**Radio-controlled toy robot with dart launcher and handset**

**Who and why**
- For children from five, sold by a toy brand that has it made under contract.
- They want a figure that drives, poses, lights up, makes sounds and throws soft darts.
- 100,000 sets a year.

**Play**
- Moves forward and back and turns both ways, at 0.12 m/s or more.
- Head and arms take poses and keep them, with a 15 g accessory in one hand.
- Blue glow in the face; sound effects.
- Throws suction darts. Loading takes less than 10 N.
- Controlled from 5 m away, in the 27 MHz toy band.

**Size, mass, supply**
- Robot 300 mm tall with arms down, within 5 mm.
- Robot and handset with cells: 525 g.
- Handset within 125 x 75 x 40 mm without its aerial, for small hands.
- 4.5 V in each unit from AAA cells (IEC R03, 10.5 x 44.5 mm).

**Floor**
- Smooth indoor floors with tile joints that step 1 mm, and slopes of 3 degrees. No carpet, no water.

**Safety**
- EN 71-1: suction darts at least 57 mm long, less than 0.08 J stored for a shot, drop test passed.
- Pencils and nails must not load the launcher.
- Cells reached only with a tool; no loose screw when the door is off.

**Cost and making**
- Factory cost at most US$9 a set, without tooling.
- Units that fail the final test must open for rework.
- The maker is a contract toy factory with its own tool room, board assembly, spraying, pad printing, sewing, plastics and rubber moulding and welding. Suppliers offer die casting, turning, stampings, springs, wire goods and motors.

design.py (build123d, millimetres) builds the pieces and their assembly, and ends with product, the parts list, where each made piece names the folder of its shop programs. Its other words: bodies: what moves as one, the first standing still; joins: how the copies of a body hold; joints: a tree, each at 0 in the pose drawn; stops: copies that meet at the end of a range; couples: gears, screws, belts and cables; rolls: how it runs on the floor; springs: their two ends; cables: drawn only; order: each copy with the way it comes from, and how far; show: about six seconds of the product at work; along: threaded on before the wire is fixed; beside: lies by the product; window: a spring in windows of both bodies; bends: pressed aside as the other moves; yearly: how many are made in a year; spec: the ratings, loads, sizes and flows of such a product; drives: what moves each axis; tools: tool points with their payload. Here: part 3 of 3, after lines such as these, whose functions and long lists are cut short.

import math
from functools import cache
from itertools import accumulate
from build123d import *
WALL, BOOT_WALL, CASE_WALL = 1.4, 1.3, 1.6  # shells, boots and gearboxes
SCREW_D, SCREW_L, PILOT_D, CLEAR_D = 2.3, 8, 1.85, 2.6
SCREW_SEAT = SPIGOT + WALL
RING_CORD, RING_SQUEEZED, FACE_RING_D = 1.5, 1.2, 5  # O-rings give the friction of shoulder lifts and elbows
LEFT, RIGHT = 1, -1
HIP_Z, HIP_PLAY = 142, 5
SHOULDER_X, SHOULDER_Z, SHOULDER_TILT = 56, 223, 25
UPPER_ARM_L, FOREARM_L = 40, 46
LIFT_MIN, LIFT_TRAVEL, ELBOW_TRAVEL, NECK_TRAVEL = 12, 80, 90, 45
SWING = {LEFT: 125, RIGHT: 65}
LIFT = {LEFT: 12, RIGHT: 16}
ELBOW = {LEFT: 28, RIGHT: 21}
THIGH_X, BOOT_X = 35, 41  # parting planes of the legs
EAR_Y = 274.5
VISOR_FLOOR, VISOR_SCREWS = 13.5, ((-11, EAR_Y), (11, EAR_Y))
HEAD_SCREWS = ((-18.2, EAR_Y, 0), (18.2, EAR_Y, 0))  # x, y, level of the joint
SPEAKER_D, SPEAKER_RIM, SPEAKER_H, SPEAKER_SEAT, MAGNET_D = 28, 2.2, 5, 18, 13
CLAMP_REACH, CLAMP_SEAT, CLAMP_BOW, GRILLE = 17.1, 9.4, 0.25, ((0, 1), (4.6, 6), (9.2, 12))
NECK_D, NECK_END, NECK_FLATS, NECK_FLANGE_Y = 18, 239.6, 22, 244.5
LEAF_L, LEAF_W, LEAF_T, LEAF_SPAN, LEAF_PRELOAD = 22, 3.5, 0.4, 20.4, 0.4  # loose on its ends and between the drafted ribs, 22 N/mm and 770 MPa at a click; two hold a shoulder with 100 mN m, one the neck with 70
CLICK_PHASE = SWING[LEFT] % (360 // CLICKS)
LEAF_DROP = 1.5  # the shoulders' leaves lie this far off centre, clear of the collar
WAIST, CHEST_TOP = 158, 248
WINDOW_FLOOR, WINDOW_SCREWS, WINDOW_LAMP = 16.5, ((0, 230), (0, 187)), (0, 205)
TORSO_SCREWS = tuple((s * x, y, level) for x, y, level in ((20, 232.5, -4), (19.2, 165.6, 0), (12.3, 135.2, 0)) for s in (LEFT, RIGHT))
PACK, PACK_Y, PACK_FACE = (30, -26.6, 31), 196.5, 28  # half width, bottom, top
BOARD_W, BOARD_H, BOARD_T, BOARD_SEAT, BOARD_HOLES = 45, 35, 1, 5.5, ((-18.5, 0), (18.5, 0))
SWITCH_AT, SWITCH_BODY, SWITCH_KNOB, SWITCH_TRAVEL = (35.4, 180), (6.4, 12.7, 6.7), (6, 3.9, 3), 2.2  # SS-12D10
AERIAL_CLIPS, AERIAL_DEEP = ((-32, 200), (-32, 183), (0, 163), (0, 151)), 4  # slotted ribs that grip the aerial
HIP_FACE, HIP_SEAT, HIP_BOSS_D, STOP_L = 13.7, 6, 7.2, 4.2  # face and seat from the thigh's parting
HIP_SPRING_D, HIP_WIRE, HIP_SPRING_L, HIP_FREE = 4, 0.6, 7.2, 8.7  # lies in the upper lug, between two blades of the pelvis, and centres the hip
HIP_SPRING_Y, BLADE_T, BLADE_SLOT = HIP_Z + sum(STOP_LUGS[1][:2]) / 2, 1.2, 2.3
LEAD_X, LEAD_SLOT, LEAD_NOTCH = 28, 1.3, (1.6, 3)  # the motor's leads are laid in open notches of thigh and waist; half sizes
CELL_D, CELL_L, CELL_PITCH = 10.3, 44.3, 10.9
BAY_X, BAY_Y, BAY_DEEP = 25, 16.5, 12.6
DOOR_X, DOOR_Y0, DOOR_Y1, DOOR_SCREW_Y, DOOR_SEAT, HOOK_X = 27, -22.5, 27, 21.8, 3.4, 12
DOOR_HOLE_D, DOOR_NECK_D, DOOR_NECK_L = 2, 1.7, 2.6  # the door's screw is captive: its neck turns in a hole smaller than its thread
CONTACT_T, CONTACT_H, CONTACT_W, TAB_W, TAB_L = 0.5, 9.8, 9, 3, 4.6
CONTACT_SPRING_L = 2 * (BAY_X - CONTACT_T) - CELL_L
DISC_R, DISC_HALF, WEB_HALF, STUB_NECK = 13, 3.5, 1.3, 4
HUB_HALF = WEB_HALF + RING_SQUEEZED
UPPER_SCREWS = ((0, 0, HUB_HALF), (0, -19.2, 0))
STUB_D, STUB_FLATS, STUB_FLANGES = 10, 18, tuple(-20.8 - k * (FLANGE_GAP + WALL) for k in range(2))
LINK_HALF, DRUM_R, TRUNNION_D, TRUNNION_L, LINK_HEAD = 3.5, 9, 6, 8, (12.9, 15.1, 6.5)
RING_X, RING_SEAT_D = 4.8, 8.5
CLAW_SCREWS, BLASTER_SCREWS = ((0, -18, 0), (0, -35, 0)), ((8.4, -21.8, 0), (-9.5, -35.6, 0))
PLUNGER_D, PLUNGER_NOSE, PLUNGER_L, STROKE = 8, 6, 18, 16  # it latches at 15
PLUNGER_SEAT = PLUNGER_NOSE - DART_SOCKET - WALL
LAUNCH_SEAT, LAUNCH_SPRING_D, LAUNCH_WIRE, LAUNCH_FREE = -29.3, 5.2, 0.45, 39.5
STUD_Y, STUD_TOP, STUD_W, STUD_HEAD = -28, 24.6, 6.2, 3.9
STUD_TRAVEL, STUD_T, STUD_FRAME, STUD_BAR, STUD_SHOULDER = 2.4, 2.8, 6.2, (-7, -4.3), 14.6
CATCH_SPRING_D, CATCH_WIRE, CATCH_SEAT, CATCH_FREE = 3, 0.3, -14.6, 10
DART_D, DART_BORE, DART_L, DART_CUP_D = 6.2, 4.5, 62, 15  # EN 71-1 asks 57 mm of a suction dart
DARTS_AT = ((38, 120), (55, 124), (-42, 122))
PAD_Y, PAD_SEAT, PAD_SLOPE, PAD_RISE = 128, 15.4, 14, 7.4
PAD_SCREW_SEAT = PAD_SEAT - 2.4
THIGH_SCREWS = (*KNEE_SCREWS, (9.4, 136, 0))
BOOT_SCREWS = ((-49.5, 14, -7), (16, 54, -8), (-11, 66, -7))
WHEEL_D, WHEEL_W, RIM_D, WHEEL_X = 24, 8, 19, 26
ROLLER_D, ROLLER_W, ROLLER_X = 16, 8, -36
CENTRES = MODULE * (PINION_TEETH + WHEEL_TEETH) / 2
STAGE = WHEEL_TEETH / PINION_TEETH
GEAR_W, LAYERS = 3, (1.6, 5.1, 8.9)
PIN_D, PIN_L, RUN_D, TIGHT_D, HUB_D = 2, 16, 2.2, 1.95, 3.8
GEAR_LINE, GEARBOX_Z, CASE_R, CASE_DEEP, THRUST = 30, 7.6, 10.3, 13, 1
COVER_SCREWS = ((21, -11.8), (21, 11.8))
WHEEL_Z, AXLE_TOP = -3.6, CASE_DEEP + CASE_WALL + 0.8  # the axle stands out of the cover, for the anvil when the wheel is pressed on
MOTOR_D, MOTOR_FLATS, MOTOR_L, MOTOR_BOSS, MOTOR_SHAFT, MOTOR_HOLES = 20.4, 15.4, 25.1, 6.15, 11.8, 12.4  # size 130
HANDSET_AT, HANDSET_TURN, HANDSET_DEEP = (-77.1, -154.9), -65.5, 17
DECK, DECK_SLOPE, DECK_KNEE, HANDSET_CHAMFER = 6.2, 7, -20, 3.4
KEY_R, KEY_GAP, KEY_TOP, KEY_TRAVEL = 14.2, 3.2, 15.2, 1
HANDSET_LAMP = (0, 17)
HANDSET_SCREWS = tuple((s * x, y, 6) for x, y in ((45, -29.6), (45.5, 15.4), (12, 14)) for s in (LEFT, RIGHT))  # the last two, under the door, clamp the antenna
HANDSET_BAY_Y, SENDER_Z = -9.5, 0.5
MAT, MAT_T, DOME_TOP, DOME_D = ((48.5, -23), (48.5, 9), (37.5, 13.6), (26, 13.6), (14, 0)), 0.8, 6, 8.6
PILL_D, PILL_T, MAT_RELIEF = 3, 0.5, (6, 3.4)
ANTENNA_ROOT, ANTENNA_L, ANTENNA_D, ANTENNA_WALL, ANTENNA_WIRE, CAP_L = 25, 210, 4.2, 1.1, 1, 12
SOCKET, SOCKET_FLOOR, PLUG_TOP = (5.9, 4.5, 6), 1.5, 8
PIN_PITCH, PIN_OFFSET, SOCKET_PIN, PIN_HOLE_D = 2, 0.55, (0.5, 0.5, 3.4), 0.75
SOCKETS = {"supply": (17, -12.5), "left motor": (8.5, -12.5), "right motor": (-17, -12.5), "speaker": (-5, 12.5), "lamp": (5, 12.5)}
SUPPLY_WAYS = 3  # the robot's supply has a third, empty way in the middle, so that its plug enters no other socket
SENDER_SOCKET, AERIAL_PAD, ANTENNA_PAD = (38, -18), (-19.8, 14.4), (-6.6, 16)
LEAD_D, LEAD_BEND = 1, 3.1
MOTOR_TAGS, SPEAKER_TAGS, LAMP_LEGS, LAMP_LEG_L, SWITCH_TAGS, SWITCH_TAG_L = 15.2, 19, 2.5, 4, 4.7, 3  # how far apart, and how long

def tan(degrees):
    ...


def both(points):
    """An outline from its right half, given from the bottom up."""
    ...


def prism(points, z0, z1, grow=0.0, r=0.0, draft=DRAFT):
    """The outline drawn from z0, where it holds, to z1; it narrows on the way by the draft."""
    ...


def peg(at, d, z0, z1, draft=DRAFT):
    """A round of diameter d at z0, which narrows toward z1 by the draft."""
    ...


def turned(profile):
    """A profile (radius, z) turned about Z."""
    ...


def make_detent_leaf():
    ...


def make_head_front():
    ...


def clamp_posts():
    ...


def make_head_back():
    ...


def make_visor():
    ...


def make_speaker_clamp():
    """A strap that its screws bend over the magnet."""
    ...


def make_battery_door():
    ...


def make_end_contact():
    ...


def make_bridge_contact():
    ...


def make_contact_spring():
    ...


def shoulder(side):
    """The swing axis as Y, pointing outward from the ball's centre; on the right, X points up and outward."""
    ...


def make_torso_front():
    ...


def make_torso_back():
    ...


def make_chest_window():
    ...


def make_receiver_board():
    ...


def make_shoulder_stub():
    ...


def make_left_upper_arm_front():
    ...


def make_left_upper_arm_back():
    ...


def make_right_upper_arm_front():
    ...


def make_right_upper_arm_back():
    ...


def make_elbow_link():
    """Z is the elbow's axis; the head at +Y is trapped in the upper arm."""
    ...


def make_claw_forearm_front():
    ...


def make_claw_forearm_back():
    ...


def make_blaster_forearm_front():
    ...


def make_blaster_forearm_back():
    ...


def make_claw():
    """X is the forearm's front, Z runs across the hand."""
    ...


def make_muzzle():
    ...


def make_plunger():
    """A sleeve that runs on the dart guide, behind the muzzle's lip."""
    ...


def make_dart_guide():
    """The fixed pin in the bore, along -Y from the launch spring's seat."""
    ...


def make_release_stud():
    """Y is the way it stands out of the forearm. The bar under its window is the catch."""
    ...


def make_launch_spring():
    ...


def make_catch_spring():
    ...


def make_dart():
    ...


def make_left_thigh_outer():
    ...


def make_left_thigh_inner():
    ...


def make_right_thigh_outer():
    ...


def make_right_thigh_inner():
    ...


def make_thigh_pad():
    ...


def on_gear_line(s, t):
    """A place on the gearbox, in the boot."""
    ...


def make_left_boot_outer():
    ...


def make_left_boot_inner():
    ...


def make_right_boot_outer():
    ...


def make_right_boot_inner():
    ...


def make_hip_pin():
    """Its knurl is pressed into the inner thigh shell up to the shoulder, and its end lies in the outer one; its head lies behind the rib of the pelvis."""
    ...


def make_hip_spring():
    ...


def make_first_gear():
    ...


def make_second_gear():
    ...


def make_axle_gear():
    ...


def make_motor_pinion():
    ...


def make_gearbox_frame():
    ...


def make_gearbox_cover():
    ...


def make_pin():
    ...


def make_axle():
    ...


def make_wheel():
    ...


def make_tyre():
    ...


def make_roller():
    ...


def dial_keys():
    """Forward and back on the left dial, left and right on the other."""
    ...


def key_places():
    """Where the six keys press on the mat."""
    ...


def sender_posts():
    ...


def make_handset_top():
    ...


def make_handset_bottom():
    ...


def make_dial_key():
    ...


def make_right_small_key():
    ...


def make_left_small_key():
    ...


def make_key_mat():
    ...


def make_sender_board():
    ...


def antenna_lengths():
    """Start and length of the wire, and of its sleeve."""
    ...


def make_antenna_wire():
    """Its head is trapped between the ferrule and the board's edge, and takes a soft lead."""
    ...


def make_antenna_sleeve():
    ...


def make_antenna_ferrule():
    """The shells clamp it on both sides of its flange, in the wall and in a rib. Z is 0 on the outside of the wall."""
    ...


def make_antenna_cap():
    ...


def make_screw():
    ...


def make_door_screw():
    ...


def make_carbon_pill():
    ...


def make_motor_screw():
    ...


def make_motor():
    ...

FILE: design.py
def make_motor_rotor():
    with BuildPart() as rotor:
        add(peg((0, 0), PIN_D, MOTOR_SHAFT, 0.1 - MOTOR_L, 0))
    return rotor.part


def make_cell():
    r = CELL_D / 2
    with BuildPart() as cell:
        add(turned(((0, 0), (r - 0.4, 0), (r, 0.5), (r, CELL_L - 1.7), (r - 0.4, CELL_L - 1.2), (1.85, CELL_L - 1.2), (1.85, CELL_L), (0, CELL_L))))
    return cell.part


def lamp(d, high):
    with BuildPart() as led:
        add(turned(((0, 0), (d / 2 + 0.4, 0), (d / 2 + 0.4, 1), (d / 2, 1), (d / 2, high - d / 2), (0, high - d / 2))))
        with Locations((0, 0, high - d / 2)):
            Sphere(d / 2, arc_size1=0, align=(Align.CENTER, Align.CENTER, Align.MIN))
        with GridLocations(LAMP_LEGS, 0, 2, 1):
            Box(0.5, 0.5, LAMP_LEG_L, align=(Align.CENTER, Align.CENTER, Align.MAX))
    return led.part


def make_visor_lamp():
    return lamp(5, 8.6)


def make_handset_lamp():
    return lamp(3, 5.2)


def make_speaker():
    r = SPEAKER_D / 2
    with BuildPart() as speaker:
        add(turned(((0, -SPEAKER_H), (MAGNET_D / 2, -SPEAKER_H), (MAGNET_D / 2, -SPEAKER_RIM), (r, -SPEAKER_RIM), (r, 0), (r - 1.5, 0), (4, -1.4), (0, -0.6))))
        with Locations((0, 0, -SPEAKER_RIM)), GridLocations(SPEAKER_TAGS, 0, 2, 1):
            Box(2, 3, 0.6, align=(Align.CENTER, Align.CENTER, Align.MAX))  # solder pads
    return speaker.part


def o_ring(bore_d):
    with BuildPart() as ring:
        Torus((bore_d + RING_CORD) / 2, RING_CORD / 2)
    return ring.part


def make_elbow_ring():
    return o_ring(TRUNNION_D)


def make_face_ring():
    return o_ring(FACE_RING_D)


def make_switch():
    with BuildPart() as switch:
        Box(*SWITCH_BODY, align=(Align.MAX, Align.CENTER, Align.CENTER))
        Box(3, SWITCH_KNOB[1] + 2 + SWITCH_TRAVEL, SWITCH_KNOB[2] + 0.1, align=(Align.MAX, Align.CENTER, Align.CENTER), mode=Mode.SUBTRACT)
        with Locations((-SWITCH_BODY[0], 0)), GridLocations(0, SWITCH_TAGS, 1, 3):
            Box(SWITCH_TAG_L, 0.5, 1.2, align=(Align.MAX, Align.CENTER, Align.CENTER))  # solder tags
    return switch.part


def make_switch_slider():
    with BuildPart() as slider:
        Box(2.95, SWITCH_KNOB[1] + 2, SWITCH_KNOB[2], align=(Align.MAX, Align.CENTER, Align.CENTER))
        Box(*SWITCH_KNOB, align=(Align.MIN, Align.CENTER, Align.CENTER))
        chamfer(slider.faces().sort_by(Axis.X)[-1].edges(), 0.4)
    return slider.part


def socket_width(ways):
    return SOCKET[0] + (ways - 2) * PIN_PITCH


def plug_outline(ways):
    x, y = socket_width(ways) / 2 - 0.7, SOCKET[1] / 2 - 0.7
    return both(((0.8, -y - 1), (0.8, -y), (x, -y), (x, y)))


def make_socket(ways=2):
    with BuildPart() as socket:
        Box(socket_width(ways), *SOCKET[1:], align=(Align.CENTER, Align.CENTER, Align.MIN))
        add(prism(plug_outline(ways), SOCKET_FLOOR, SOCKET[2] + 1, draft=0), mode=Mode.SUBTRACT)
        with Locations((0, PIN_OFFSET)), GridLocations(PIN_PITCH, 0, ways, 1):
            Box(*SOCKET_PIN, align=(Align.CENTER, Align.CENTER, Align.MAX))
    return socket.part


def make_plug(ways=2):
    with BuildPart() as plug:
        add(prism(plug_outline(ways), SOCKET_FLOOR, SOCKET[2], draft=0))
        with Locations((0, 0, SOCKET[2])):
            Box(socket_width(ways), SOCKET[1], PLUG_TOP - SOCKET[2], align=(Align.CENTER, Align.CENTER, Align.MIN))
        with GridLocations(PIN_PITCH, 0, ways, 1):
            Hole(0.6, PLUG_TOP + 1)
    return plug.part


def make_supply_socket():
    return make_socket(SUPPLY_WAYS)


def make_supply_plug():
    return make_plug(SUPPLY_WAYS)


# ================================================================ Places

SIDES = {LEFT: "left", RIGHT: "right"}
UPRIGHT = Location(Plane.XZ)
OVER = Rot(180, 0, 0)
HANDSET_PLACE = Pos(*HANDSET_AT, HANDSET_DEEP) * Rot(0, 0, HANDSET_TURN)
BAYS = (UPRIGHT * Pos(0, PACK_Y, -PACK_FACE) * Rot(0, 180, 0), HANDSET_PLACE * Pos(0, HANDSET_BAY_Y, -HANDSET_DEEP) * Rot(0, 180, 0))
RECEIVER = UPRIGHT * Pos(0, PACK_Y, -BOARD_SEAT)
SUPPLY_PLACE = RECEIVER * Pos(*SOCKETS["supply"], BOARD_T)
SOCKET_PLACES = [RECEIVER * Pos(*at, BOARD_T) for name, at in SOCKETS.items() if name != "supply"] + [HANDSET_PLACE * Pos(*SENDER_SOCKET, SENDER_Z) * OVER]
SWITCH_PLACE = UPRIGHT * Pos(*SWITCH_AT)
ANTENNA = HANDSET_PLACE * Rot(-90, 0, 0)
LAMP_PLACE = UPRIGHT * Pos(0, EAR_Y, VISOR_FLOOR - WALL - 1)
SPEAKER_PLACE = UPRIGHT * Pos(0, EAR_Y, -SPEAKER_SEAT) * OVER


def thigh_at(side):
    return Pos(side * THIGH_X, 0, 0) * Location(Plane.YZ)


def boot_at(side):
    return Pos(side * BOOT_X, 0, 0) * Location(Plane.YZ)


def outward(side):
    """Turns a piece of the left leg round for the right one."""
    return Rot(0, 90 - 90 * side, 0)


def hip_spring_at(side):
    return thigh_at(side) * Pos(-HIP_SPRING_L / 2, HIP_SPRING_Y, -side * (HIP_FACE + HIP_SPRING_D / 2 + 0.1)) * Rot(0, 90, 0)


def gearbox_at(side):
    return boot_at(side) * Pos(WHEEL_X, WHEEL_D / 2, -side * GEARBOX_Z) * Rot(0, 0, 180 - GEAR_LINE) * Rot(90 + 90 * side, 0, 0)


def shaft_at(side, k, z=0.0):
    """The axle is shaft 0, the motor shaft 3."""
    return gearbox_at(side) * Pos(k * CENTRES, 0, z)


def roller_at(side):
    return boot_at(side) * Pos(ROLLER_X, ROLLER_D / 2)


def stub_at(side):
    return UPRIGHT * shoulder(side) * Rot(0, -side * SWING[side], 0)


def upper_arm_at(side):
    return stub_at(side) * Rot(0, 0, side * (90 + SHOULDER_TILT + LIFT[side]))


def link_at(side):
    return upper_arm_at(side) * Pos(0, -UPPER_ARM_L) * Rot(0, 90, 0)


def forearm_at(side):
    return upper_arm_at(side) * Pos(0, -UPPER_ARM_L) * Rot(-ELBOW[side], 0, 0)


def leaf_at(axis, flats, y, tilt=0, shift=0):
    return axis * Pos(0, y) * Rot(0, 180 + tilt, 0) * Pos(-shift, 0, flats / 2 - LEAF_PRELOAD)


def contact_at(bay, turn, y):
    return bay * Rot(0, 0, turn) * Pos(BAY_X - CONTACT_T, y, -BAY_DEEP) * Location(Plane.YZ)


def spring_ends(bay):
    """For each cell, the middle of the plate at its minus end, facing along the cell."""
    return [bay * Rot(0, 0, turn) * Pos(BAY_X - CONTACT_T, y, CELL_D / 2 - BAY_DEEP) * Rot(0, -90, 0) for turn, y in ((0, CELL_PITCH), (180, 0), (0, -CELL_PITCH))]


def dart_at(x, y):
    lean = math.atan((DART_CUP_D - DART_D) / 2 / (DART_L - 0.8))
    return Pos(x, y, DART_D / 2 * math.cos(lean)) * Rot(math.degrees(lean) - 90, 0, 0)


def in_wells(place, screws, side=-1):
    """Screws whose heads lie in the half on that side of the parting."""
    return [place * Pos(x, y, side * (level + SCREW_SEAT)) * Rot(90 - 90 * side, 0, 0) for x, y, level in screws]


BLASTER = forearm_at(RIGHT) * Pos(0, -FOREARM_L) * Rot(90, 0, 0)
STUD_PLACE = forearm_at(RIGHT) * Pos(0, STUD_Y) * Rot(90, 0, 0)
SCREWS = {
    "visor": [UPRIGHT * Pos(*at, VISOR_FLOOR - WALL) * OVER for at in VISOR_SCREWS],
    "speaker": [UPRIGHT * Pos(*at, WALL - CLAMP_SEAT) for at in clamp_posts()],
    "head": in_wells(UPRIGHT, HEAD_SCREWS),
    "window": [UPRIGHT * Pos(*at, WINDOW_FLOOR - WALL) * OVER for at in WINDOW_SCREWS],
    "receiver": [RECEIVER * Pos(*at, BOARD_T) for at in BOARD_HOLES],
    "torso": in_wells(UPRIGHT, TORSO_SCREWS),
    "sender": [HANDSET_PLACE * Pos(*at, SENDER_Z) * OVER for at in sender_posts()],
    "handset": in_wells(HANDSET_PLACE, HANDSET_SCREWS),
    **{f"{name} {what}": places for side, name in SIDES.items() for what, places in {
        "upper arm": in_wells(upper_arm_at(side), UPPER_SCREWS),
        "forearm": in_wells(forearm_at(side), CLAW_SCREWS if side == LEFT else BLASTER_SCREWS, side),
        "pad": [thigh_at(side) * outward(side) * Pos(0, PAD_Y, PAD_SCREW_SEAT) * OVER],
        "thigh": in_wells(thigh_at(side), THIGH_SCREWS, -side),
        "boot": in_wells(boot_at(side), BOOT_SCREWS, -side),
        "gearbox": [gearbox_at(side) * Pos(*at, -CASE_WALL) * OVER for at in COVER_SCREWS]}.items()},
}

if __name__ == "__main__":
    screw, motor_screw, motor, rotor, cell, socket, plug = make_screw(), make_motor_screw(), make_motor(), make_motor_rotor(), make_cell(), make_socket(), make_plug()
    door, end_contact, bridge_contact, contact_spring = make_battery_door(), make_end_contact(), make_bridge_contact(), make_contact_spring()
    stub, leaf, link, pad, hip_pin, dial_key, dart = make_shoulder_stub(), make_detent_leaf(), make_elbow_link(), make_thigh_pad(), make_hip_pin(), make_dial_key(), make_dart()
    frame, cover, pinion, first_gear, second_gear, axle_gear = make_gearbox_frame(), make_gearbox_cover(), make_motor_pinion(), make_first_gear(), make_second_gear(), make_axle_gear()
    gear_pin, axle, wheel, tyre, roller, elbow_ring, face_ring = make_pin(), make_axle(), make_wheel(), make_tyre(), make_roller(), make_elbow_ring(), make_face_ring()
    hip_spring, door_screw, pill = make_hip_spring(), make_door_screw(), make_carbon_pill()
    assembly = Compound(children=[
        UPRIGHT * make_torso_back(),  # Torso back-1
        UPRIGHT * make_torso_front(),  # Torso front-1
        UPRIGHT * make_chest_window(),  # Chest window-1
        RECEIVER * make_receiver_board(),  # Receiver board-1
        SWITCH_PLACE * make_switch(),  # Power switch-1
        SWITCH_PLACE * Pos(0, SWITCH_TRAVEL / 2) * make_switch_slider(),  # Power switch slider-1
        *[place * socket for place in SOCKET_PLACES],  # Socket
        *[place * plug for place in SOCKET_PLACES],  # Plug
        SUPPLY_PLACE * make_supply_socket(),  # Supply socket-1
        SUPPLY_PLACE * make_supply_plug(),  # Supply plug-1
        *[bay * door for bay in BAYS],  # Battery door
        *[bay * Pos(0, DOOR_SCREW_Y, 1.2 - DOOR_SEAT) * door_screw for bay in BAYS],  # Door screw
        *[contact_at(bay, turn, CELL_PITCH) * end_contact for bay in BAYS for turn in (0, 180)],  # End contact
        *[contact_at(bay, turn, -CELL_PITCH / 2) * bridge_contact for bay in BAYS for turn in (0, 180)],  # Bridge contact
        *[place * contact_spring for bay in BAYS for place in spring_ends(bay)],  # Contact spring
        *[place * Pos(0, 0, CONTACT_SPRING_L) * cell for bay in BAYS for place in spring_ends(bay)],  # Cell
        *[leaf_at(UPRIGHT * shoulder(s), STUB_FLATS, y, -s * CLICK_PHASE, s * LEAF_DROP) * leaf for s in SIDES for y in STUB_FLANGES],  # Detent leaf
        leaf_at(UPRIGHT, NECK_FLATS, NECK_FLANGE_Y) * leaf,  # Detent leaf-5
        UPRIGHT * make_head_front(),  # Head front-1
        UPRIGHT * make_head_back(),  # Head back-1
        UPRIGHT * make_visor(),  # Visor-1
        LAMP_PLACE * make_visor_lamp(),  # Visor lamp-1
        SPEAKER_PLACE * make_speaker(),  # Speaker-1
        UPRIGHT * Pos(0, EAR_Y, -CLAMP_SEAT) * OVER * make_speaker_clamp(),  # Speaker clamp-1
        *[stub_at(s) * stub for s in SIDES],  # Shoulder stub
        upper_arm_at(LEFT) * make_left_upper_arm_front(),  # Left upper arm front-1
        upper_arm_at(LEFT) * make_left_upper_arm_back(),  # Left upper arm back-1
        upper_arm_at(RIGHT) * make_right_upper_arm_front(),  # Right upper arm front-1
        upper_arm_at(RIGHT) * make_right_upper_arm_back(),  # Right upper arm back-1
        *[link_at(s) * link for s in SIDES],  # Elbow link
        *[link_at(s) * Pos(0, 0, z) * elbow_ring for s in SIDES for z in (-RING_X, RING_X)],  # Elbow ring
        forearm_at(LEFT) * make_claw_forearm_front(),  # Claw forearm front-1
        forearm_at(LEFT) * make_claw_forearm_back(),  # Claw forearm back-1

        forearm_at(LEFT) * Rot(0, -90, 0) * make_claw(),  # Claw-1
        forearm_at(RIGHT) * make_blaster_forearm_front(),  # Blaster forearm front-1
        forearm_at(RIGHT) * make_blaster_forearm_back(),  # Blaster forearm back-1
        BLASTER * make_muzzle(),  # Muzzle-1
        BLASTER * make_plunger(),  # Plunger-1
        forearm_at(RIGHT) * Pos(0, -FOREARM_L - LAUNCH_SEAT) * make_dart_guide(),  # Dart guide-1
        BLASTER * Pos(0, 0, LAUNCH_SEAT) * make_launch_spring(),  # Launch spring-1
        STUD_PLACE * make_release_stud(),  # Release stud-1
        forearm_at(RIGHT) * Pos(0, STUD_Y, CATCH_SEAT) * make_catch_spring(),  # Catch spring-1
        *[dart_at(*at) * dart for at in DARTS_AT],  # Dart
        thigh_at(LEFT) * make_left_thigh_outer(),  # Left thigh outer-1
        thigh_at(LEFT) * make_left_thigh_inner(),  # Left thigh inner-1
        thigh_at(RIGHT) * make_right_thigh_outer(),  # Right thigh outer-1
        thigh_at(RIGHT) * make_right_thigh_inner(),  # Right thigh inner-1
        *[thigh_at(s) * outward(s) * pad for s in SIDES],  # Thigh pad
        *[thigh_at(s) * outward(s) * Pos(0, HIP_Z, -HIP_FACE) * OVER * hip_pin for s in SIDES],  # Hip pin
        *[hip_spring_at(s) * hip_spring for s in SIDES],  # Hip spring
        *[upper_arm_at(s) * Pos(0, 0, z * (WEB_HALF + HUB_HALF) / 2) * face_ring for s in SIDES for z in (1, -1)],  # Face ring
        boot_at(LEFT) * make_left_boot_outer(),  # Left boot outer-1
        boot_at(LEFT) * make_left_boot_inner(),  # Left boot inner-1
        boot_at(RIGHT) * make_right_boot_outer(),  # Right boot outer-1
        boot_at(RIGHT) * make_right_boot_inner(),  # Right boot inner-1
        *[gearbox_at(s) * frame for s in SIDES],  # Gearbox frame
        *[gearbox_at(s) * cover for s in SIDES],  # Gearbox cover
        *[shaft_at(s, 3, -CASE_WALL) * motor for s in SIDES],  # Motor
        *[shaft_at(s, 3, -CASE_WALL) * rotor for s in SIDES],  # Motor rotor
        *[shaft_at(s, 3) * Pos(0, y * MOTOR_HOLES / 2) * motor_screw for s in SIDES for y in (-1, 1)],  # Motor screw
        *[shaft_at(s, 3) * pinion for s in SIDES],  # Motor pinion
        *[shaft_at(s, 2) * first_gear for s in SIDES],  # First gear
        *[shaft_at(s, 1) * second_gear for s in SIDES],  # Second gear
        *[shaft_at(s, 0) * axle_gear for s in SIDES],  # Axle gear
        *[shaft_at(s, k, CASE_DEEP + 0.9 - PIN_L) * gear_pin for s in SIDES for k in (1, 2)],  # Pin
        *[roller_at(s) * Pos(0, 0, -PIN_L / 2) * gear_pin for s in SIDES],  # Pin
        *[shaft_at(s, 0, LAYERS[1]) * axle for s in SIDES],  # Axle
        *[shaft_at(s, 0, WHEEL_Z - WHEEL_W / 2) * wheel for s in SIDES],  # Wheel
        *[shaft_at(s, 0, WHEEL_Z - WHEEL_W / 2) * tyre for s in SIDES],  # Tyre
        *[roller_at(s) * roller for s in SIDES],  # Roller
        HANDSET_PLACE * make_handset_top(),  # Handset top-1
        HANDSET_PLACE * make_handset_bottom(),  # Handset bottom-1
        *[HANDSET_PLACE * key * dial_key for key in dial_keys()],  # Dial key
        HANDSET_PLACE * make_left_small_key(),  # Left small key-1
        HANDSET_PLACE * make_right_small_key(),  # Right small key-1
        HANDSET_PLACE * Pos(0, 0, SENDER_Z + BOARD_T) * make_key_mat(),  # Key mat-1
        *[HANDSET_PLACE * Pos(*at, SENDER_Z + BOARD_T + KEY_TRAVEL) * pill for at in key_places()],  # Carbon pill
        HANDSET_PLACE * Pos(0, 0, SENDER_Z) * make_sender_board(),  # Sender board-1
        HANDSET_PLACE * Pos(*HANDSET_LAMP, DECK - WALL - 1) * make_handset_lamp(),  # Handset lamp-1
        ANTENNA * Pos(0, 0, antenna_lengths()[0][0]) * make_antenna_wire(),  # Antenna wire-1
        ANTENNA * Pos(0, 0, ANTENNA_ROOT) * make_antenna_ferrule(),  # Antenna ferrule-1
        ANTENNA * Pos(0, 0, antenna_lengths()[1][0]) * make_antenna_sleeve(),  # Antenna sleeve-1
        ANTENNA * Pos(0, 0, sum(antenna_lengths()[1])) * make_antenna_cap(),  # Antenna cap-1
        *[place * screw for places in SCREWS.values() for place in places],  # Screw
    ])


# ================================================================ The product

def at(place, x=0.0, y=0.0, z=0.0):
    return [round(v, 4) for v in (place * Pos(x, y, z)).position]


def way(place, x=0.0, y=0.0, z=0.0):
    return [round(v, 6) for v in ((place * Pos(x, y, z)).position - place.position).normalized()]


def screws(*groups):
    owners = [group for group, places in SCREWS.items() for _ in places]
    return [f"Screw-{k}" for k, group in enumerate(owners, 1) if group in groups]


def copies(piece, *numbers):
    return [f"{piece}-{k}" for k in numbers]


def made(finish, material, *names, **more):
    return {name: {"folder": name.lower().replace(" ", "_"), "material": material, "finish": finish, **more} for name in names}


def put(names, place=None, direction=(0, 0, 1), travel=40):
    step = {"put": [names] if isinstance(names, str) else names}
    return step | {"from": way(place, *direction), "travel": travel} if place else step


def group(name, *steps):
    return {"group": name, "steps": list(steps)}


def hinge(name, on, moves, place, axis=(0, 0, 1), **more):
    return {"name": name, "type": "hinge", "on": on, "moves": moves, "at": at(place), "axis": way(place, *axis), **more}


def slide(name, on, moves, place, axis, travel, **more):
    return {"name": name, "type": "slide", "on": on, "moves": moves, "at": at(place), "axis": way(place, *axis), "range": [0, travel], **more}


def on(body, place, *points):
    return [(body, Vector(at(place, *point))) for point in points]


def lead(colour, *runs):
    """A 26 AWG lead, good for 2 A, laid straight from point to point with its corners rounded."""
    points = [point for run in runs for point in run]
    ways = [(b - a).normalized() for (_, a), (_, b) in zip(points, points[1:])]
    through = [(*points[0], ways[0])]
    for (body, corner), before, after in zip(points[1:], ways, ways[1:]):
        reach = LEAD_BEND * tan(max(before.get_angle(after), 20) / 2)
        through += [(body, corner - before * reach, before), (body, corner + after * reach, after)]
    through.append((*points[-1], ways[-1]))
    return {"d": LEAD_D, "finish": f"{colour} plastic", "through": [[body, [round(v, 3) for v in p], [round(v, 4) for v in d]] for body, p, d in through]}


def from_plug(name, pole):
    """Out of one pole of a plug on the receiver, up to where the leads lie."""
    x, y = SOCKETS[name]
    return on("torso", RECEIVER, (x + pole, y, BOARD_T + SOCKET_FLOOR), (x + pole, y, BOARD_T + PLUG_TOP + 4.4))


UP, DOWN = (0, 0, 1), (0, 0, -1)
NUMBER = {LEFT: 1, RIGHT: 2}
FOREARM = {LEFT: "Claw forearm", RIGHT: "Blaster forearm"}
KEYS = dict(zip(("forward key", "back key", "left key", "right key", "sound key", "fire key"), (*copies("Dial key", 1, 2, 3, 4), "Left small key-1", "Right small key-1")))
PILLS = copies("Carbon pill", 1, 2, 3, 4, 5, 6)
MOTOR = "130 brushed motor 3 to 6 V, 0.8 A stalled, knurled shaft, with 100 nF across its tags"
SWITCH = "slide switch SS-12D10 2 A"
CONNECTOR = "JST PH 2-way socket and keyed plug 2 A"
SUPPLY_CONNECTOR = f"JST PH {SUPPLY_WAYS}-way socket and keyed plug 2 A"
bodies, joints, stops, couples, joins, drives, limb_steps, cables = {}, [], [], [], [], [], [], []

for side, name in SIDES.items():
    n, Name = NUMBER[side], name.title()
    box, boot, leg, upper, fore = gearbox_at(side), boot_at(side), thigh_at(side), upper_arm_at(side), forearm_at(side)
    out, inward = (0, 0, side), (0, 0, -side)
    pins, roller_pin, motor_screws, rings = copies("Pin", 2 * n - 1, 2 * n), f"Pin-{4 + n}", copies("Motor screw", 2 * n - 1, 2 * n), copies("Elbow ring", 2 * n - 1, 2 * n)
    hip_spring, lift_rings = f"Hip spring-{n}", copies("Face ring", 2 * n - 1, 2 * n)
    thigh_in, upper_back, fore_back, fore_front = f"{Name} thigh inner-1", f"{Name} upper arm back-1", f"{FOREARM[side]} back-1", f"{FOREARM[side]} front-1"
    bodies |= {
        f"{name} leg": [f"{Name} {p} {h}-1" for p in ("thigh", "boot") for h in ("outer", "inner")] + [f"{p}-{n}" for p in ("Thigh pad", "Hip pin", "Gearbox frame", "Gearbox cover", "Motor")]
        + pins + [roller_pin, hip_spring] + motor_screws + screws(*(f"{name} {p}" for p in ("pad", "thigh", "boot", "gearbox"))),
        f"{name} wheel": [f"{p}-{n}" for p in ("Axle", "Axle gear", "Wheel", "Tyre")],
        f"{name} second gear": [f"Second gear-{n}"],
        f"{name} first gear": [f"First gear-{n}"],
        f"{name} rotor": [f"Motor rotor-{n}", f"Motor pinion-{n}"],
        f"{name} roller": [f"Roller-{n}"],
        f"{name} stub": [f"Shoulder stub-{n}"],
        f"{name} upper arm": [f"{Name} upper arm front-1", upper_back, f"Elbow link-{n}", *rings, *lift_rings, *screws(f"{name} upper arm")],
        f"{name} forearm": [fore_front, fore_back, *screws(f"{name} forearm"), *(["Claw-1"] if side == LEFT else ["Muzzle-1", "Dart guide-1", "Launch spring-1", "Catch spring-1"])],
    }
    lift = [LIFT_MIN - LIFT[side], LIFT_MIN + LIFT_TRAVEL - LIFT[side]]
    elbow = [-ELBOW[side], ELBOW_TRAVEL - ELBOW[side]]
    # Friction holds 110 mN m at a lift and 90 at an elbow, against 29 and 14 from the limb and a prop of 15 g
    # A hip springs back to its middle with 95 mN m or more, so both tyres come back to the floor; the upper body leans on each with 25 at most
    joints += [
        hinge(f"{name} hip", "torso", f"{name} leg", leg * Pos(0, HIP_Z, -side * HIP_FACE), range=[-HIP_PLAY, HIP_PLAY], lifted=True),
        *(hinge(f"{name} {what}", f"{name} leg", f"{name} {what}", shaft_at(side, k, LAYERS[1]), inward) for k, what in enumerate(("wheel", "second gear", "first gear", "rotor"))),
        hinge(f"{name} roller", f"{name} leg", f"{name} roller", roller_at(side)),
        hinge(f"{name} swing", "torso", f"{name} stub", stub_at(side) * Pos(0, sum(STUB_FLANGES) / 2), (0, -side, 0), holds_by=[f"Detent leaf-{2 * n}", f"Shoulder stub-{n}"]),
        hinge(f"{name} lift", f"{name} stub", f"{name} upper arm", upper, out, range=lift, holds_by=[lift_rings[0], f"Shoulder stub-{n}"]),
        hinge(f"{name} elbow", f"{name} upper arm", f"{name} forearm", fore, (-1, 0, 0), range=elbow, holds_by=[rings[0], fore_back]),
    ]
    stops += [{"joint": f"{name} hip", "at": a, "between": [thigh_in, f"Torso {h}-1"]} for a, h in ((-HIP_PLAY, "back"), (HIP_PLAY, "front"))]
    stops += [{"joint": f"{name} lift", "at": a, "between": [upper_back, f"Shoulder stub-{n}"]} for a in lift]
    stops += [{"joint": f"{name} elbow", "at": a, "between": [shell, f"Elbow link-{n}"]} for a, shell in zip(elbow, (fore_back, fore_front))]
    couples += [{"follows": f"{name} {fast}", "drive": f"{name} {slow}", "ratio": -STAGE, "between": [f"{a}-{n}", f"{b}-{n}"]} for fast, slow, a, b in (
        ("second gear", "wheel", "Second gear", "Axle gear"), ("first gear", "second gear", "First gear", "Second gear"), ("rotor", "first gear", "Motor pinion", "First gear"))]
    joins += [[f"{a}-{n}", f"{b}-{n}", "press"] for a, b in (("Motor pinion", "Motor rotor"), ("Axle gear", "Axle"), ("Wheel", "Axle"), ("Tyre", "Wheel"))]
    joins += [[f"Hip pin-{n}", thigh_in, "press"]]
    # At 4 V behind the bridge the motor gives 0.7 mN m at 3,800 rpm and stalls at 4.2 mN m; three stages of 3.2 pass 70 %
    drives += [{"joint": f"{name} wheel", "by": [f"Motor-{n}", f"Motor rotor-{n}"], "rated": 0.016, "peak": 0.095, "speed": 690, "brake": False}]
    hand = [put("Claw-1", fore)] if side == LEFT else [
        put("Catch spring-1", fore),
        group("launcher", put("Muzzle-1"), put("Plunger-1", BLASTER, DOWN), put("Launch spring-1", BLASTER, DOWN, 50), put("Release stud-1", BLASTER, DOWN), put("Dart guide-1", BLASTER, DOWN, 50)),
        put("@launcher", fore)]
    limb_steps += [
        group(f"{name} axle", put(f"Axle-{n}"), put(f"Axle gear-{n}", box)),
        group(f"{name} gearbox", put(f"Gearbox frame-{n}"), put([f"Motor-{n}", f"Motor rotor-{n}"], box, DOWN), put(motor_screws, box), put(f"Motor pinion-{n}", box), put(pins, box),
              put(f"First gear-{n}", box), put(f"Second gear-{n}", box), put(f"@{name} axle", box), put(f"Gearbox cover-{n}", box), put(screws(f"{name} gearbox"), box, DOWN),
              put(f"Wheel-{n}", box, DOWN), put(f"Tyre-{n}", box, DOWN)),
        group(f"{name} boot", put(f"{Name} boot inner-1"), put(f"@{name} gearbox", boot, out, 60), put(roller_pin, boot, out), put(f"Roller-{n}", boot, out),
              put(f"{Name} boot outer-1", boot, out, 60), put(screws(f"{name} boot"), boot, inward, 50)),
        group(f"{name} thigh cover", put(f"{Name} thigh outer-1"), put(f"Thigh pad-{n}", leg, out), put(screws(f"{name} pad"), leg, inward)),
        group(f"{name} leg", put(thigh_in), put(hip_spring, leg, inward), put(f"Hip pin-{n}", leg, inward, 50), put(f"@{name} boot", leg, out, 60), put(f"@{name} thigh cover", leg, out, 60), put(screws(f"{name} thigh"), leg, inward, 50)),
        group(f"{name} link", put(f"Elbow link-{n}"), put(rings[0], link_at(side), DOWN), put(rings[1], link_at(side))),
        group(f"{name} forearm", put(fore_back), *hand, put(f"@{name} link", fore), put(fore_front, fore), put(screws(f"{name} forearm"), fore, (0, 0, side))),
        group(f"{name} arm", put(f"{Name} upper arm front-1"), put(f"@{name} forearm", upper, DOWN, 60), put(lift_rings[0], upper, DOWN), put(f"Shoulder stub-{n}", upper, DOWN),
              put(lift_rings[1], upper, DOWN), put(upper_back, upper, DOWN, 60), put(screws(f"{name} upper arm"), upper, DOWN)),
    ]

bodies |= {"head": ["Head front-1", "Head back-1", "Visor-1", "Visor lamp-1", "Speaker-1", "Speaker clamp-1", *screws("visor", "speaker", "head")],
           "plunger": ["Plunger-1"], "release stud": ["Release stud-1"], "slider": ["Power switch slider-1"], **{key: [copy] for key, copy in KEYS.items()}}
joints += [
    hinge("neck", "torso", "head", UPRIGHT * Pos(0, NECK_FLANGE_Y), (0, 1, 0), range=[-NECK_TRAVEL, NECK_TRAVEL], holds_by=["Detent leaf-5", "Head back-1"]),
    slide("release", "right forearm", "release stud", STUD_PLACE, (0, -1, 0), STUD_TRAVEL),
    slide("plunger", "right forearm", "plunger", BLASTER, DOWN, STROKE, after={"release": STUD_TRAVEL}),
    slide("power switch", "torso", "slider", SWITCH_PLACE, (0, -1, 0), SWITCH_TRAVEL),
    *(slide(key, "torso", key, HANDSET_PLACE * Pos(*place, DOME_TOP), DOWN, KEY_TRAVEL) for key, place in zip(KEYS, key_places())),
]
stops += [{"joint": "neck", "at": a, "between": ["Head front-1", "Torso front-1"]} for a in (-NECK_TRAVEL, NECK_TRAVEL)]
stops += [{"joint": joint, "at": a, "between": [copy, other]} for joint, copy, ends in (
    ("release", "Release stud-1", {0: "Blaster forearm front-1", STUD_TRAVEL: "Blaster forearm back-1"}),
    ("plunger", "Plunger-1", {0: "Muzzle-1", STROKE: "Blaster forearm back-1"}),
    ("power switch", "Power switch slider-1", {0: "Power switch-1", SWITCH_TRAVEL: "Power switch-1"}),
    *((key, copy, {0: "Handset top-1", KEY_TRAVEL: "Key mat-1"}) for key, copy in KEYS.items())) for a, other in ends.items()]
joins += [["Visor lamp-1", "Head front-1", "glue"], ["Handset lamp-1", "Sender board-1", "solder"], *(["Key mat-1", pill, "overmould"] for pill in PILLS),
          ["Antenna cap-1", "Antenna sleeve-1", "weld"], ["Antenna sleeve-1", "Antenna ferrule-1", "weld"], ["Socket-5", "Sender board-1", "solder"],
          *([socket_copy, "Receiver board-1", "solder"] for socket_copy in ("Supply socket-1", *copies("Socket", 1, 2, 3, 4)))]


def contact_steps(k):
    """The plates of bay k, with their springs soldered on, are put through the floor, and their tabs bent over."""
    bay = BAYS[k - 1]
    sprung = sprung_contacts(k)
    return [*(group(plate, put(plate), put(spring, end, UP, 10)) for (plate, spring), end in zip(sprung, spring_ends(bay))),
            *(put(f"@{plate}", bay) for plate, _ in sprung), put(f"End contact-{2 * k}", bay)]


def sprung_contacts(k):
    return list(zip((f"End contact-{2 * k - 1}", f"Bridge contact-{2 * k}", f"Bridge contact-{2 * k - 1}"), copies("Contact spring", 3 * k - 2, 3 * k - 1, 3 * k)))


def door_steps(k):
    bay = BAYS[k - 1]
    swing_in = {"put": [f"Battery door-{k}"], "turn": {"at": at(bay, 0, DOOR_Y0, -WALL), "axis": way(bay, 1, 0, 0), "angle": 12}, "path": [[1.75 * v for v in way(bay, 0, 1, tan(12))], [30 * v for v in way(bay, *UP)]]}
    return [put(copies("Cell", 3 * k - 2, 3 * k - 1, 3 * k), bay), swing_in, put(f"Door screw-{k}", bay)]


for k, shell in enumerate(("Torso back-1", "Handset bottom-1"), 1):
    joins += [[spring, plate, "solder"] for plate, spring in sprung_contacts(k)]
    joins += [[plate, shell, "stake"] for kind in ("End contact", "Bridge contact") for plate in copies(kind, 2 * k - 1, 2 * k)]


# Supply, robot: one rail of 4.5 V from three AAA cells, 0.7 A driving and 1.8 A with both motors stalled. Plus runs through the slide switch,
#   which also stops the drives, to the three-way plug "supply", a resettable fuse that holds 1 A and trips at 2 A, and two MOSFETs that block reversed cells; minus
#   runs straight to that plug. The controller, which decodes the keys and holds the sounds, runs on the rail; a regulator gives 3.3 V, 5 mA, to detector, amplifier and comparator.
# Left and right motor, 0.25 A running and 0.8 A stalled: a bridge of four 4 A transistors each, by a pair through waist, thigh and shin. Every gate has its own pin
#   of the controller, with 20 us of dead time, and a resistor that holds it off at reset. The controller ramps the motors over 0.3 s, which asks 0.7 m/s2 of the 1.8 at which the robot would rock back.
#   A 0.2 ohm resistor under each bridge measures the motor's current; the controller cuts that drive for 4 s once it has stayed above 0.4 A for 1 s.
# Speaker, 8 ohm, 0.2 A, and visor lamp, 10 mA: a transistor each, and a pair each through the neck. The chest lamp stands on the receiver.
# The aerial is a lead that is pressed into four clips of the rear shell. There are no brakes, encoders or other sensors.
# Supply, handset: 4.5 V from three AAA cells, 25 mA while a key is down, by a pair to the sender's plug, a resettable fuse and a series diode.
#   Each key presses a carbon pill onto a contact of the board. A soft lead feeds the antenna.
switch_tag, tab_x, tab_z = -SWITCH_BODY[0] - SWITCH_TAG_L, BAY_X - 1, -BAY_DEEP - WALL - CONTACT_T
cables += [
    lead("red", on("torso", BAYS[0], (-tab_x, -CELL_PITCH, tab_z)), on("torso", SWITCH_PLACE, (switch_tag - 2.4, SWITCH_TAGS, -3.6), (switch_tag, SWITCH_TAGS, 0))),
    lead("red", from_plug("supply", PIN_PITCH), on("torso", SWITCH_PLACE, (switch_tag - 2.2, 0, 8.1), (switch_tag - 2.2, 0, 2.6), (switch_tag, 0, 0))),
    lead("black", from_plug("supply", -PIN_PITCH), on("torso", BAYS[0], (tab_x, CELL_PITCH, tab_z - 21.6), (tab_x, CELL_PITCH, tab_z))),
    lead("white", on("torso", RECEIVER, (*AERIAL_PAD, BOARD_T), (*AERIAL_PAD, 7)),
         on("torso", UPRIGHT, *((AERIAL_CLIPS[k][0], AERIAL_CLIPS[k][1] + past, -AERIAL_DEEP) for k, past in ((0, 9), (1, -6), (2, 5), (3, -14))))),
    lead("white", on("torso", HANDSET_PLACE, (0, antenna_lengths()[0][0], 0), (0, ANTENNA_PAD[1] - 0.4, -5), (*ANTENNA_PAD, -5), (*ANTENNA_PAD, SENDER_Z))),
]
for pole, colour in ((1, "red"), (-1, "black")):
    for side, name in SIDES.items():
        across, tag_z = 0.55 * pole, side * (CASE_WALL - GEARBOX_Z + MOTOR_L + 2)
        cables.append(lead(colour, from_plug(f"{name} motor", pole), on("torso", UPRIGHT, (side * LEAD_X, WAIST + 6, across)),
                           on(f"{name} leg", thigh_at(side), (-across, HIP_Z + 10, side * (LEAD_X - THIGH_X)), (-across - 6, HIP_Z + 2, 0), (-across - 6, 130, 0)),
                           on(f"{name} leg", boot_at(side), (-across, 116, 0), (-across, 78, 0), (-across - 5, 56, tag_z), (-1.6 * pole - 5.4, 32.5 - 6.5 * pole, tag_z + side * 0.8),
                              (*on_gear_line(3 * CENTRES, -pole * MOTOR_TAGS / 2), tag_z))))
    cables += [
        lead("yellow", from_plug("speaker", pole), on("torso", UPRIGHT, (pole - 5, 221, 8.1), (pole, 234, -2)), on("head", UPRIGHT, (pole, 256, -2)),
             on("head", SPEAKER_PLACE, (pole * SPEAKER_TAGS / 2, 0, -14), (pole * SPEAKER_TAGS / 2, 0, -SPEAKER_RIM - 0.6))),
        lead("blue" if pole > 0 else "black", from_plug("lamp", pole), on("torso", UPRIGHT, (pole + 5, 221, 8.1), (pole, 234, 2)),
             on("head", LAMP_PLACE, (pole * LAMP_LEGS / 2, 0, -LAMP_LEG_L - 4.6), (pole * LAMP_LEGS / 2, 0, -LAMP_LEG_L))),
    ]
    plug_x, plug_y, over_bay = SENDER_SOCKET[0] - pole, SENDER_SOCKET[1], tab_z - LEAD_D / 2
    cables.append(lead(colour, on("torso", BAYS[1], (-pole * tab_x, -pole * CELL_PITCH, over_bay), (-30.5, -CELL_PITCH if pole > 0 else 5, over_bay)),
                       on("torso", HANDSET_PLACE, (30.5, -20.4, -11.6) if pole > 0 else (plug_x, -9, -11.6), (plug_x, plug_y, -11.6), (plug_x, plug_y, SENDER_Z - SOCKET_FLOOR))))

product = {
    "name": "Super Bot radio-controlled toy robot with handset",
    "yearly": 100000,
    "pieces": {
        **made("white plastic", "ABS", "Torso back", "Torso front", "Head front", "Head back", "Battery door", "Handset top", "Handset bottom", "Left small key", "Right small key",
               *(f"{s} upper arm {h}" for s in ("Left", "Right") for h in ("front", "back")), *(f"{f} {h}" for f in FOREARM.values() for h in ("front", "back")),
               *(f"{s} {p} {h}" for s in ("Left", "Right") for p in ("thigh", "boot") for h in ("outer", "inner"))),
        **made("#77797c plastic", "ABS", "Chest window"),  # the clear grade MABS, tinted
        **made("#120d12 plastic", "PC", "Visor"),
        **made("black plastic", "ABS", "Claw", "Muzzle", "Thigh pad"),
        **made("#c4d8f2 plastic", "ABS", "Dial key"),
        **made("white plastic", "acetal (POM)", "Shoulder stub", "Elbow link", "Gearbox frame", "Gearbox cover", "Motor pinion", "Second gear", "Wheel", "Roller"),
        **made("black plastic", "acetal (POM)", "Plunger", "Release stud"),
        **made("white plastic", "PA6", "First gear", "Axle gear"),
        **made("black rubber", "rubber NR", "Tyre"),
        **made("#2f6fc0 plastic", "TPE", "Dart"),
        **made("grey plastic", "silicone", "Key mat"),
        **made("white plastic", "HDPE", "Antenna sleeve", "Antenna ferrule"),
        **made("#1f5fb8 plastic", "HDPE", "Antenna cap"),
        **made("nickel", "brass C260", "End contact", "Bridge contact", set=True),
        **made("nickel", "spring steel", "Contact spring"),
        **made("steel", "spring steel", "Launch spring", "Catch spring", "Hip spring"),
        **made("nickel", "cold-heading steel C10C", "Axle", "Dart guide"),
        **made("nickel", "bolt steel 23MnB4", "Hip pin"),
        **made("bronze", "phosphor bronze", "Antenna wire"),
        **made("green", "FR4", "Receiver board", "Sender board"),
        **made("blackened steel", "spring steel", "Detent leaf", flexible=True),
        **made("white plastic", "ABS", "Speaker clamp", flexible=True),
        "Screw": {"bought": f"TAPPING {SCREW_D}x{SCREW_L}"},
        "Door screw": {"bought": f"captive battery-cover screw {SCREW_D} x {SCREW_L}, thread-forming, necked and blunt", "finish": "nickel", "material": "cold-heading steel C10C", "grams": 0.35,
                       "threads": [{"male": True, "d": SCREW_D, "pitch": -1, "from": [0, 0, -DOOR_NECK_L], "to": [0, 0, -SCREW_L]}]},
        "Carbon pill": {"bought": f"conductive keypad pill {PILL_D} x {PILL_T}, carbon-filled silicone, under 100 ohm", "finish": "black rubber", "material": "silicone", "grams": 0.005},
        "Pin": {"bought": f"ISO2338 {PIN_D}x{PIN_L}"},
        "Motor screw": {"bought": "ISO7045 M2x4"},  # with a locking patch
        "Elbow ring": {"bought": f"ORING {TRUNNION_D}x{RING_CORD}"},
        "Face ring": {"bought": f"ORING {FACE_RING_D}x{RING_CORD}"},
        "Cell": {"bought": "CELL AAA", "grams": 11},
        "Visor lamp": {"bought": "LED 5", "finish": "blue plastic"},
        "Handset lamp": {"bought": "LED 3", "finish": "white plastic"},
        "Motor": {"bought": MOTOR, "finish": "zinc steel", "material": "steel DC01", "grams": 22,
                  "threads": [{"male": False, "d": 2, "pitch": 0.4, "from": [0, y * MOTOR_HOLES / 2, 0], "to": [0, y * MOTOR_HOLES / 2, -3.4]} for y in (-1, 1)]},
        "Motor rotor": {"bought": MOTOR, "finish": "steel", "material": "steel C45", "grams": 0.9},
        "Speaker": {"bought": "speaker 28 mm 8 ohm 0.25 W", "finish": "zinc steel", "material": "steel DC01", "grams": 5},
        "Power switch": {"bought": SWITCH, "finish": "nickel", "material": "steel DC01", "grams": 0.8},
        "Power switch slider": {"bought": SWITCH, "finish": "black plastic", "material": "PA6", "grams": 0.15},
        "Socket": {"bought": CONNECTOR, "finish": "white plastic", "material": "PA6", "grams": 0.15},
        "Plug": {"bought": CONNECTOR, "finish": "white plastic", "material": "PA6", "grams": 0.12},
        "Supply socket": {"bought": SUPPLY_CONNECTOR, "finish": "white plastic", "material": "PA6", "grams": 0.2},
        "Supply plug": {"bought": SUPPLY_CONNECTOR, "finish": "white plastic", "material": "PA6", "grams": 0.16},
    },
    "bodies": {"torso": ["Torso back-1", "Torso front-1"], **bodies},
    "joins": joins,
    "joints": joints,
    "stops": stops,
    "couples": couples,
    "drives": drives,
    "tools": [{"on": "Claw-1", "at": at(forearm_at(LEFT), 0, -61, -4), "payload_kg": 0.015}],
    "rolls": {"along": [0, -1, 0], "wheels": [[f"{name} {joint}", f"{piece}-{NUMBER[side]}"] for side, name in SIDES.items() for joint, piece in (("wheel", "Tyre"), ("roller", "Roller"))], "driven_by": "left wheel"},
    "bends": [*([leaf, f"Shoulder stub-{n}"] for n in (1, 2) for leaf in copies("Detent leaf", 2 * n - 1, 2 * n)), ["Detent leaf-5", "Head back-1"], *(["Key mat-1", copy] for copy in KEYS.values())],
    "springs": [{"copy": "Launch spring-1", "from": ["right forearm", at(BLASTER, z=LAUNCH_SEAT)], "to": ["plunger", at(BLASTER, z=PLUNGER_SEAT)]},
                {"copy": "Catch spring-1", "from": ["right forearm", at(STUD_PLACE, y=CATCH_SEAT)], "to": ["release stud", at(STUD_PLACE, y=STUD_BAR[0])]},
                *({"copy": f"Hip spring-{NUMBER[side]}", "from": ["torso", at(hip_spring_at(side))], "to": [f"{name} leg", at(hip_spring_at(side), z=HIP_SPRING_L)], "window": True}
                  for side, name in SIDES.items())],
    "cables": cables,
    "beside": ["Handset bottom-1", *copies("Dart", 1, 2, 3)],
    "order": [
        *limb_steps,
        group("face", put("Head front-1"), put("Visor-1", UPRIGHT), put(screws("visor"), UPRIGHT, DOWN), put("Visor lamp-1", UPRIGHT, DOWN)),
        group("head", put("Head back-1"), put("Speaker-1", UPRIGHT), put("Speaker clamp-1", UPRIGHT), put(screws("speaker"), UPRIGHT), put("@face", UPRIGHT), put(screws("head"), UPRIGHT, DOWN)),
        group("chest", put("Torso front-1"), put("Chest window-1", UPRIGHT), put(screws("window"), UPRIGHT, DOWN)),
        # The plugs belong to the leads, and go into their sockets just before each housing is closed
        group("receiver", put("Receiver board-1"), put(["Supply socket-1", *copies("Socket", 1, 2, 3, 4), "Supply plug-1", *copies("Plug", 1, 2, 3, 4)], UPRIGHT)),
        group("sender", put("Sender board-1"), put(["Socket-5", "Plug-5"], HANDSET_PLACE, DOWN), put("Handset lamp-1", HANDSET_PLACE)),
        group("antenna", put("Antenna wire-1"), put("Antenna ferrule-1", ANTENNA, UP, 220), put("Antenna sleeve-1", ANTENNA, UP, 220), put("Antenna cap-1", ANTENNA)),
        group("mat", put("Key mat-1"), put(PILLS, HANDSET_PLACE, DOWN)),
        group("handset tray", put("Handset bottom-1"), *contact_steps(2)),
        group("handset", put("Handset top-1"), put(list(KEYS.values()), HANDSET_PLACE, DOWN), put("@mat", HANDSET_PLACE, DOWN), put("@sender", HANDSET_PLACE, DOWN),
              put(screws("sender"), HANDSET_PLACE, DOWN), put("@antenna", HANDSET_PLACE, DOWN), put("@handset tray", HANDSET_PLACE, DOWN), put(screws("handset"), HANDSET_PLACE, DOWN), *door_steps(2)),
        put("Torso back-1"), *contact_steps(1), put(["Power switch-1", "Power switch slider-1"], UPRIGHT), put("@receiver", UPRIGHT), put(screws("receiver"), UPRIGHT),
        put(copies("Detent leaf", 1, 2, 3, 4, 5), UPRIGHT), *(put(f"@{name} {limb}", UPRIGHT, UP, 70) for limb in ("leg", "arm") for name in SIDES.values()), put("@head", UPRIGHT, UP, 60),
        put("@chest", UPRIGHT, UP, 110), put(screws("torso"), UPRIGHT, DOWN), *door_steps(1),
        put("@handset", HANDSET_PLACE), put(copies("Dart", 1, 2, 3), HANDSET_PLACE),
    ],
    "show": [
        {"move": {"back key": KEY_TRAVEL}, "light": True, "seconds": 0.2},
        {"move": {"left wheel": -280, "right wheel": -280}, "seconds": 1, "steady": True},
        {"move": {"back key": 0, "forward key": KEY_TRAVEL}, "seconds": 0.2},
        {"move": {"left wheel": 0, "right wheel": 0}, "seconds": 1, "steady": True},
        {"move": {"forward key": 0, "neck": -30, "right swing": 30, "right lift": 20, "right elbow": -15, "left swing": -90, "left lift": 45, "left elbow": 50, "left hip": 3, "right hip": -3}, "seconds": 1.4},
        {"move": {"left hip": 0, "right hip": 0, "release": STUD_TRAVEL}, "seconds": 0.2},
        {"move": {"plunger": STROKE}, "seconds": 0.4},
        {"move": {"release": 0}, "seconds": 0.3},
        {"move": {"release": STUD_TRAVEL}, "seconds": 0.2},
        {"move": {"plunger": 0}, "seconds": 0.1},
        {"move": {"release": 0, "neck": 0, **{f"{name} {joint}": 0 for name in SIDES.values() for joint in ("swing", "lift", "elbow")}}, "seconds": 1.2},
    ],
    "spec": {"size": [None, None, 300], "grams": 525, "volts": 4.5},
}
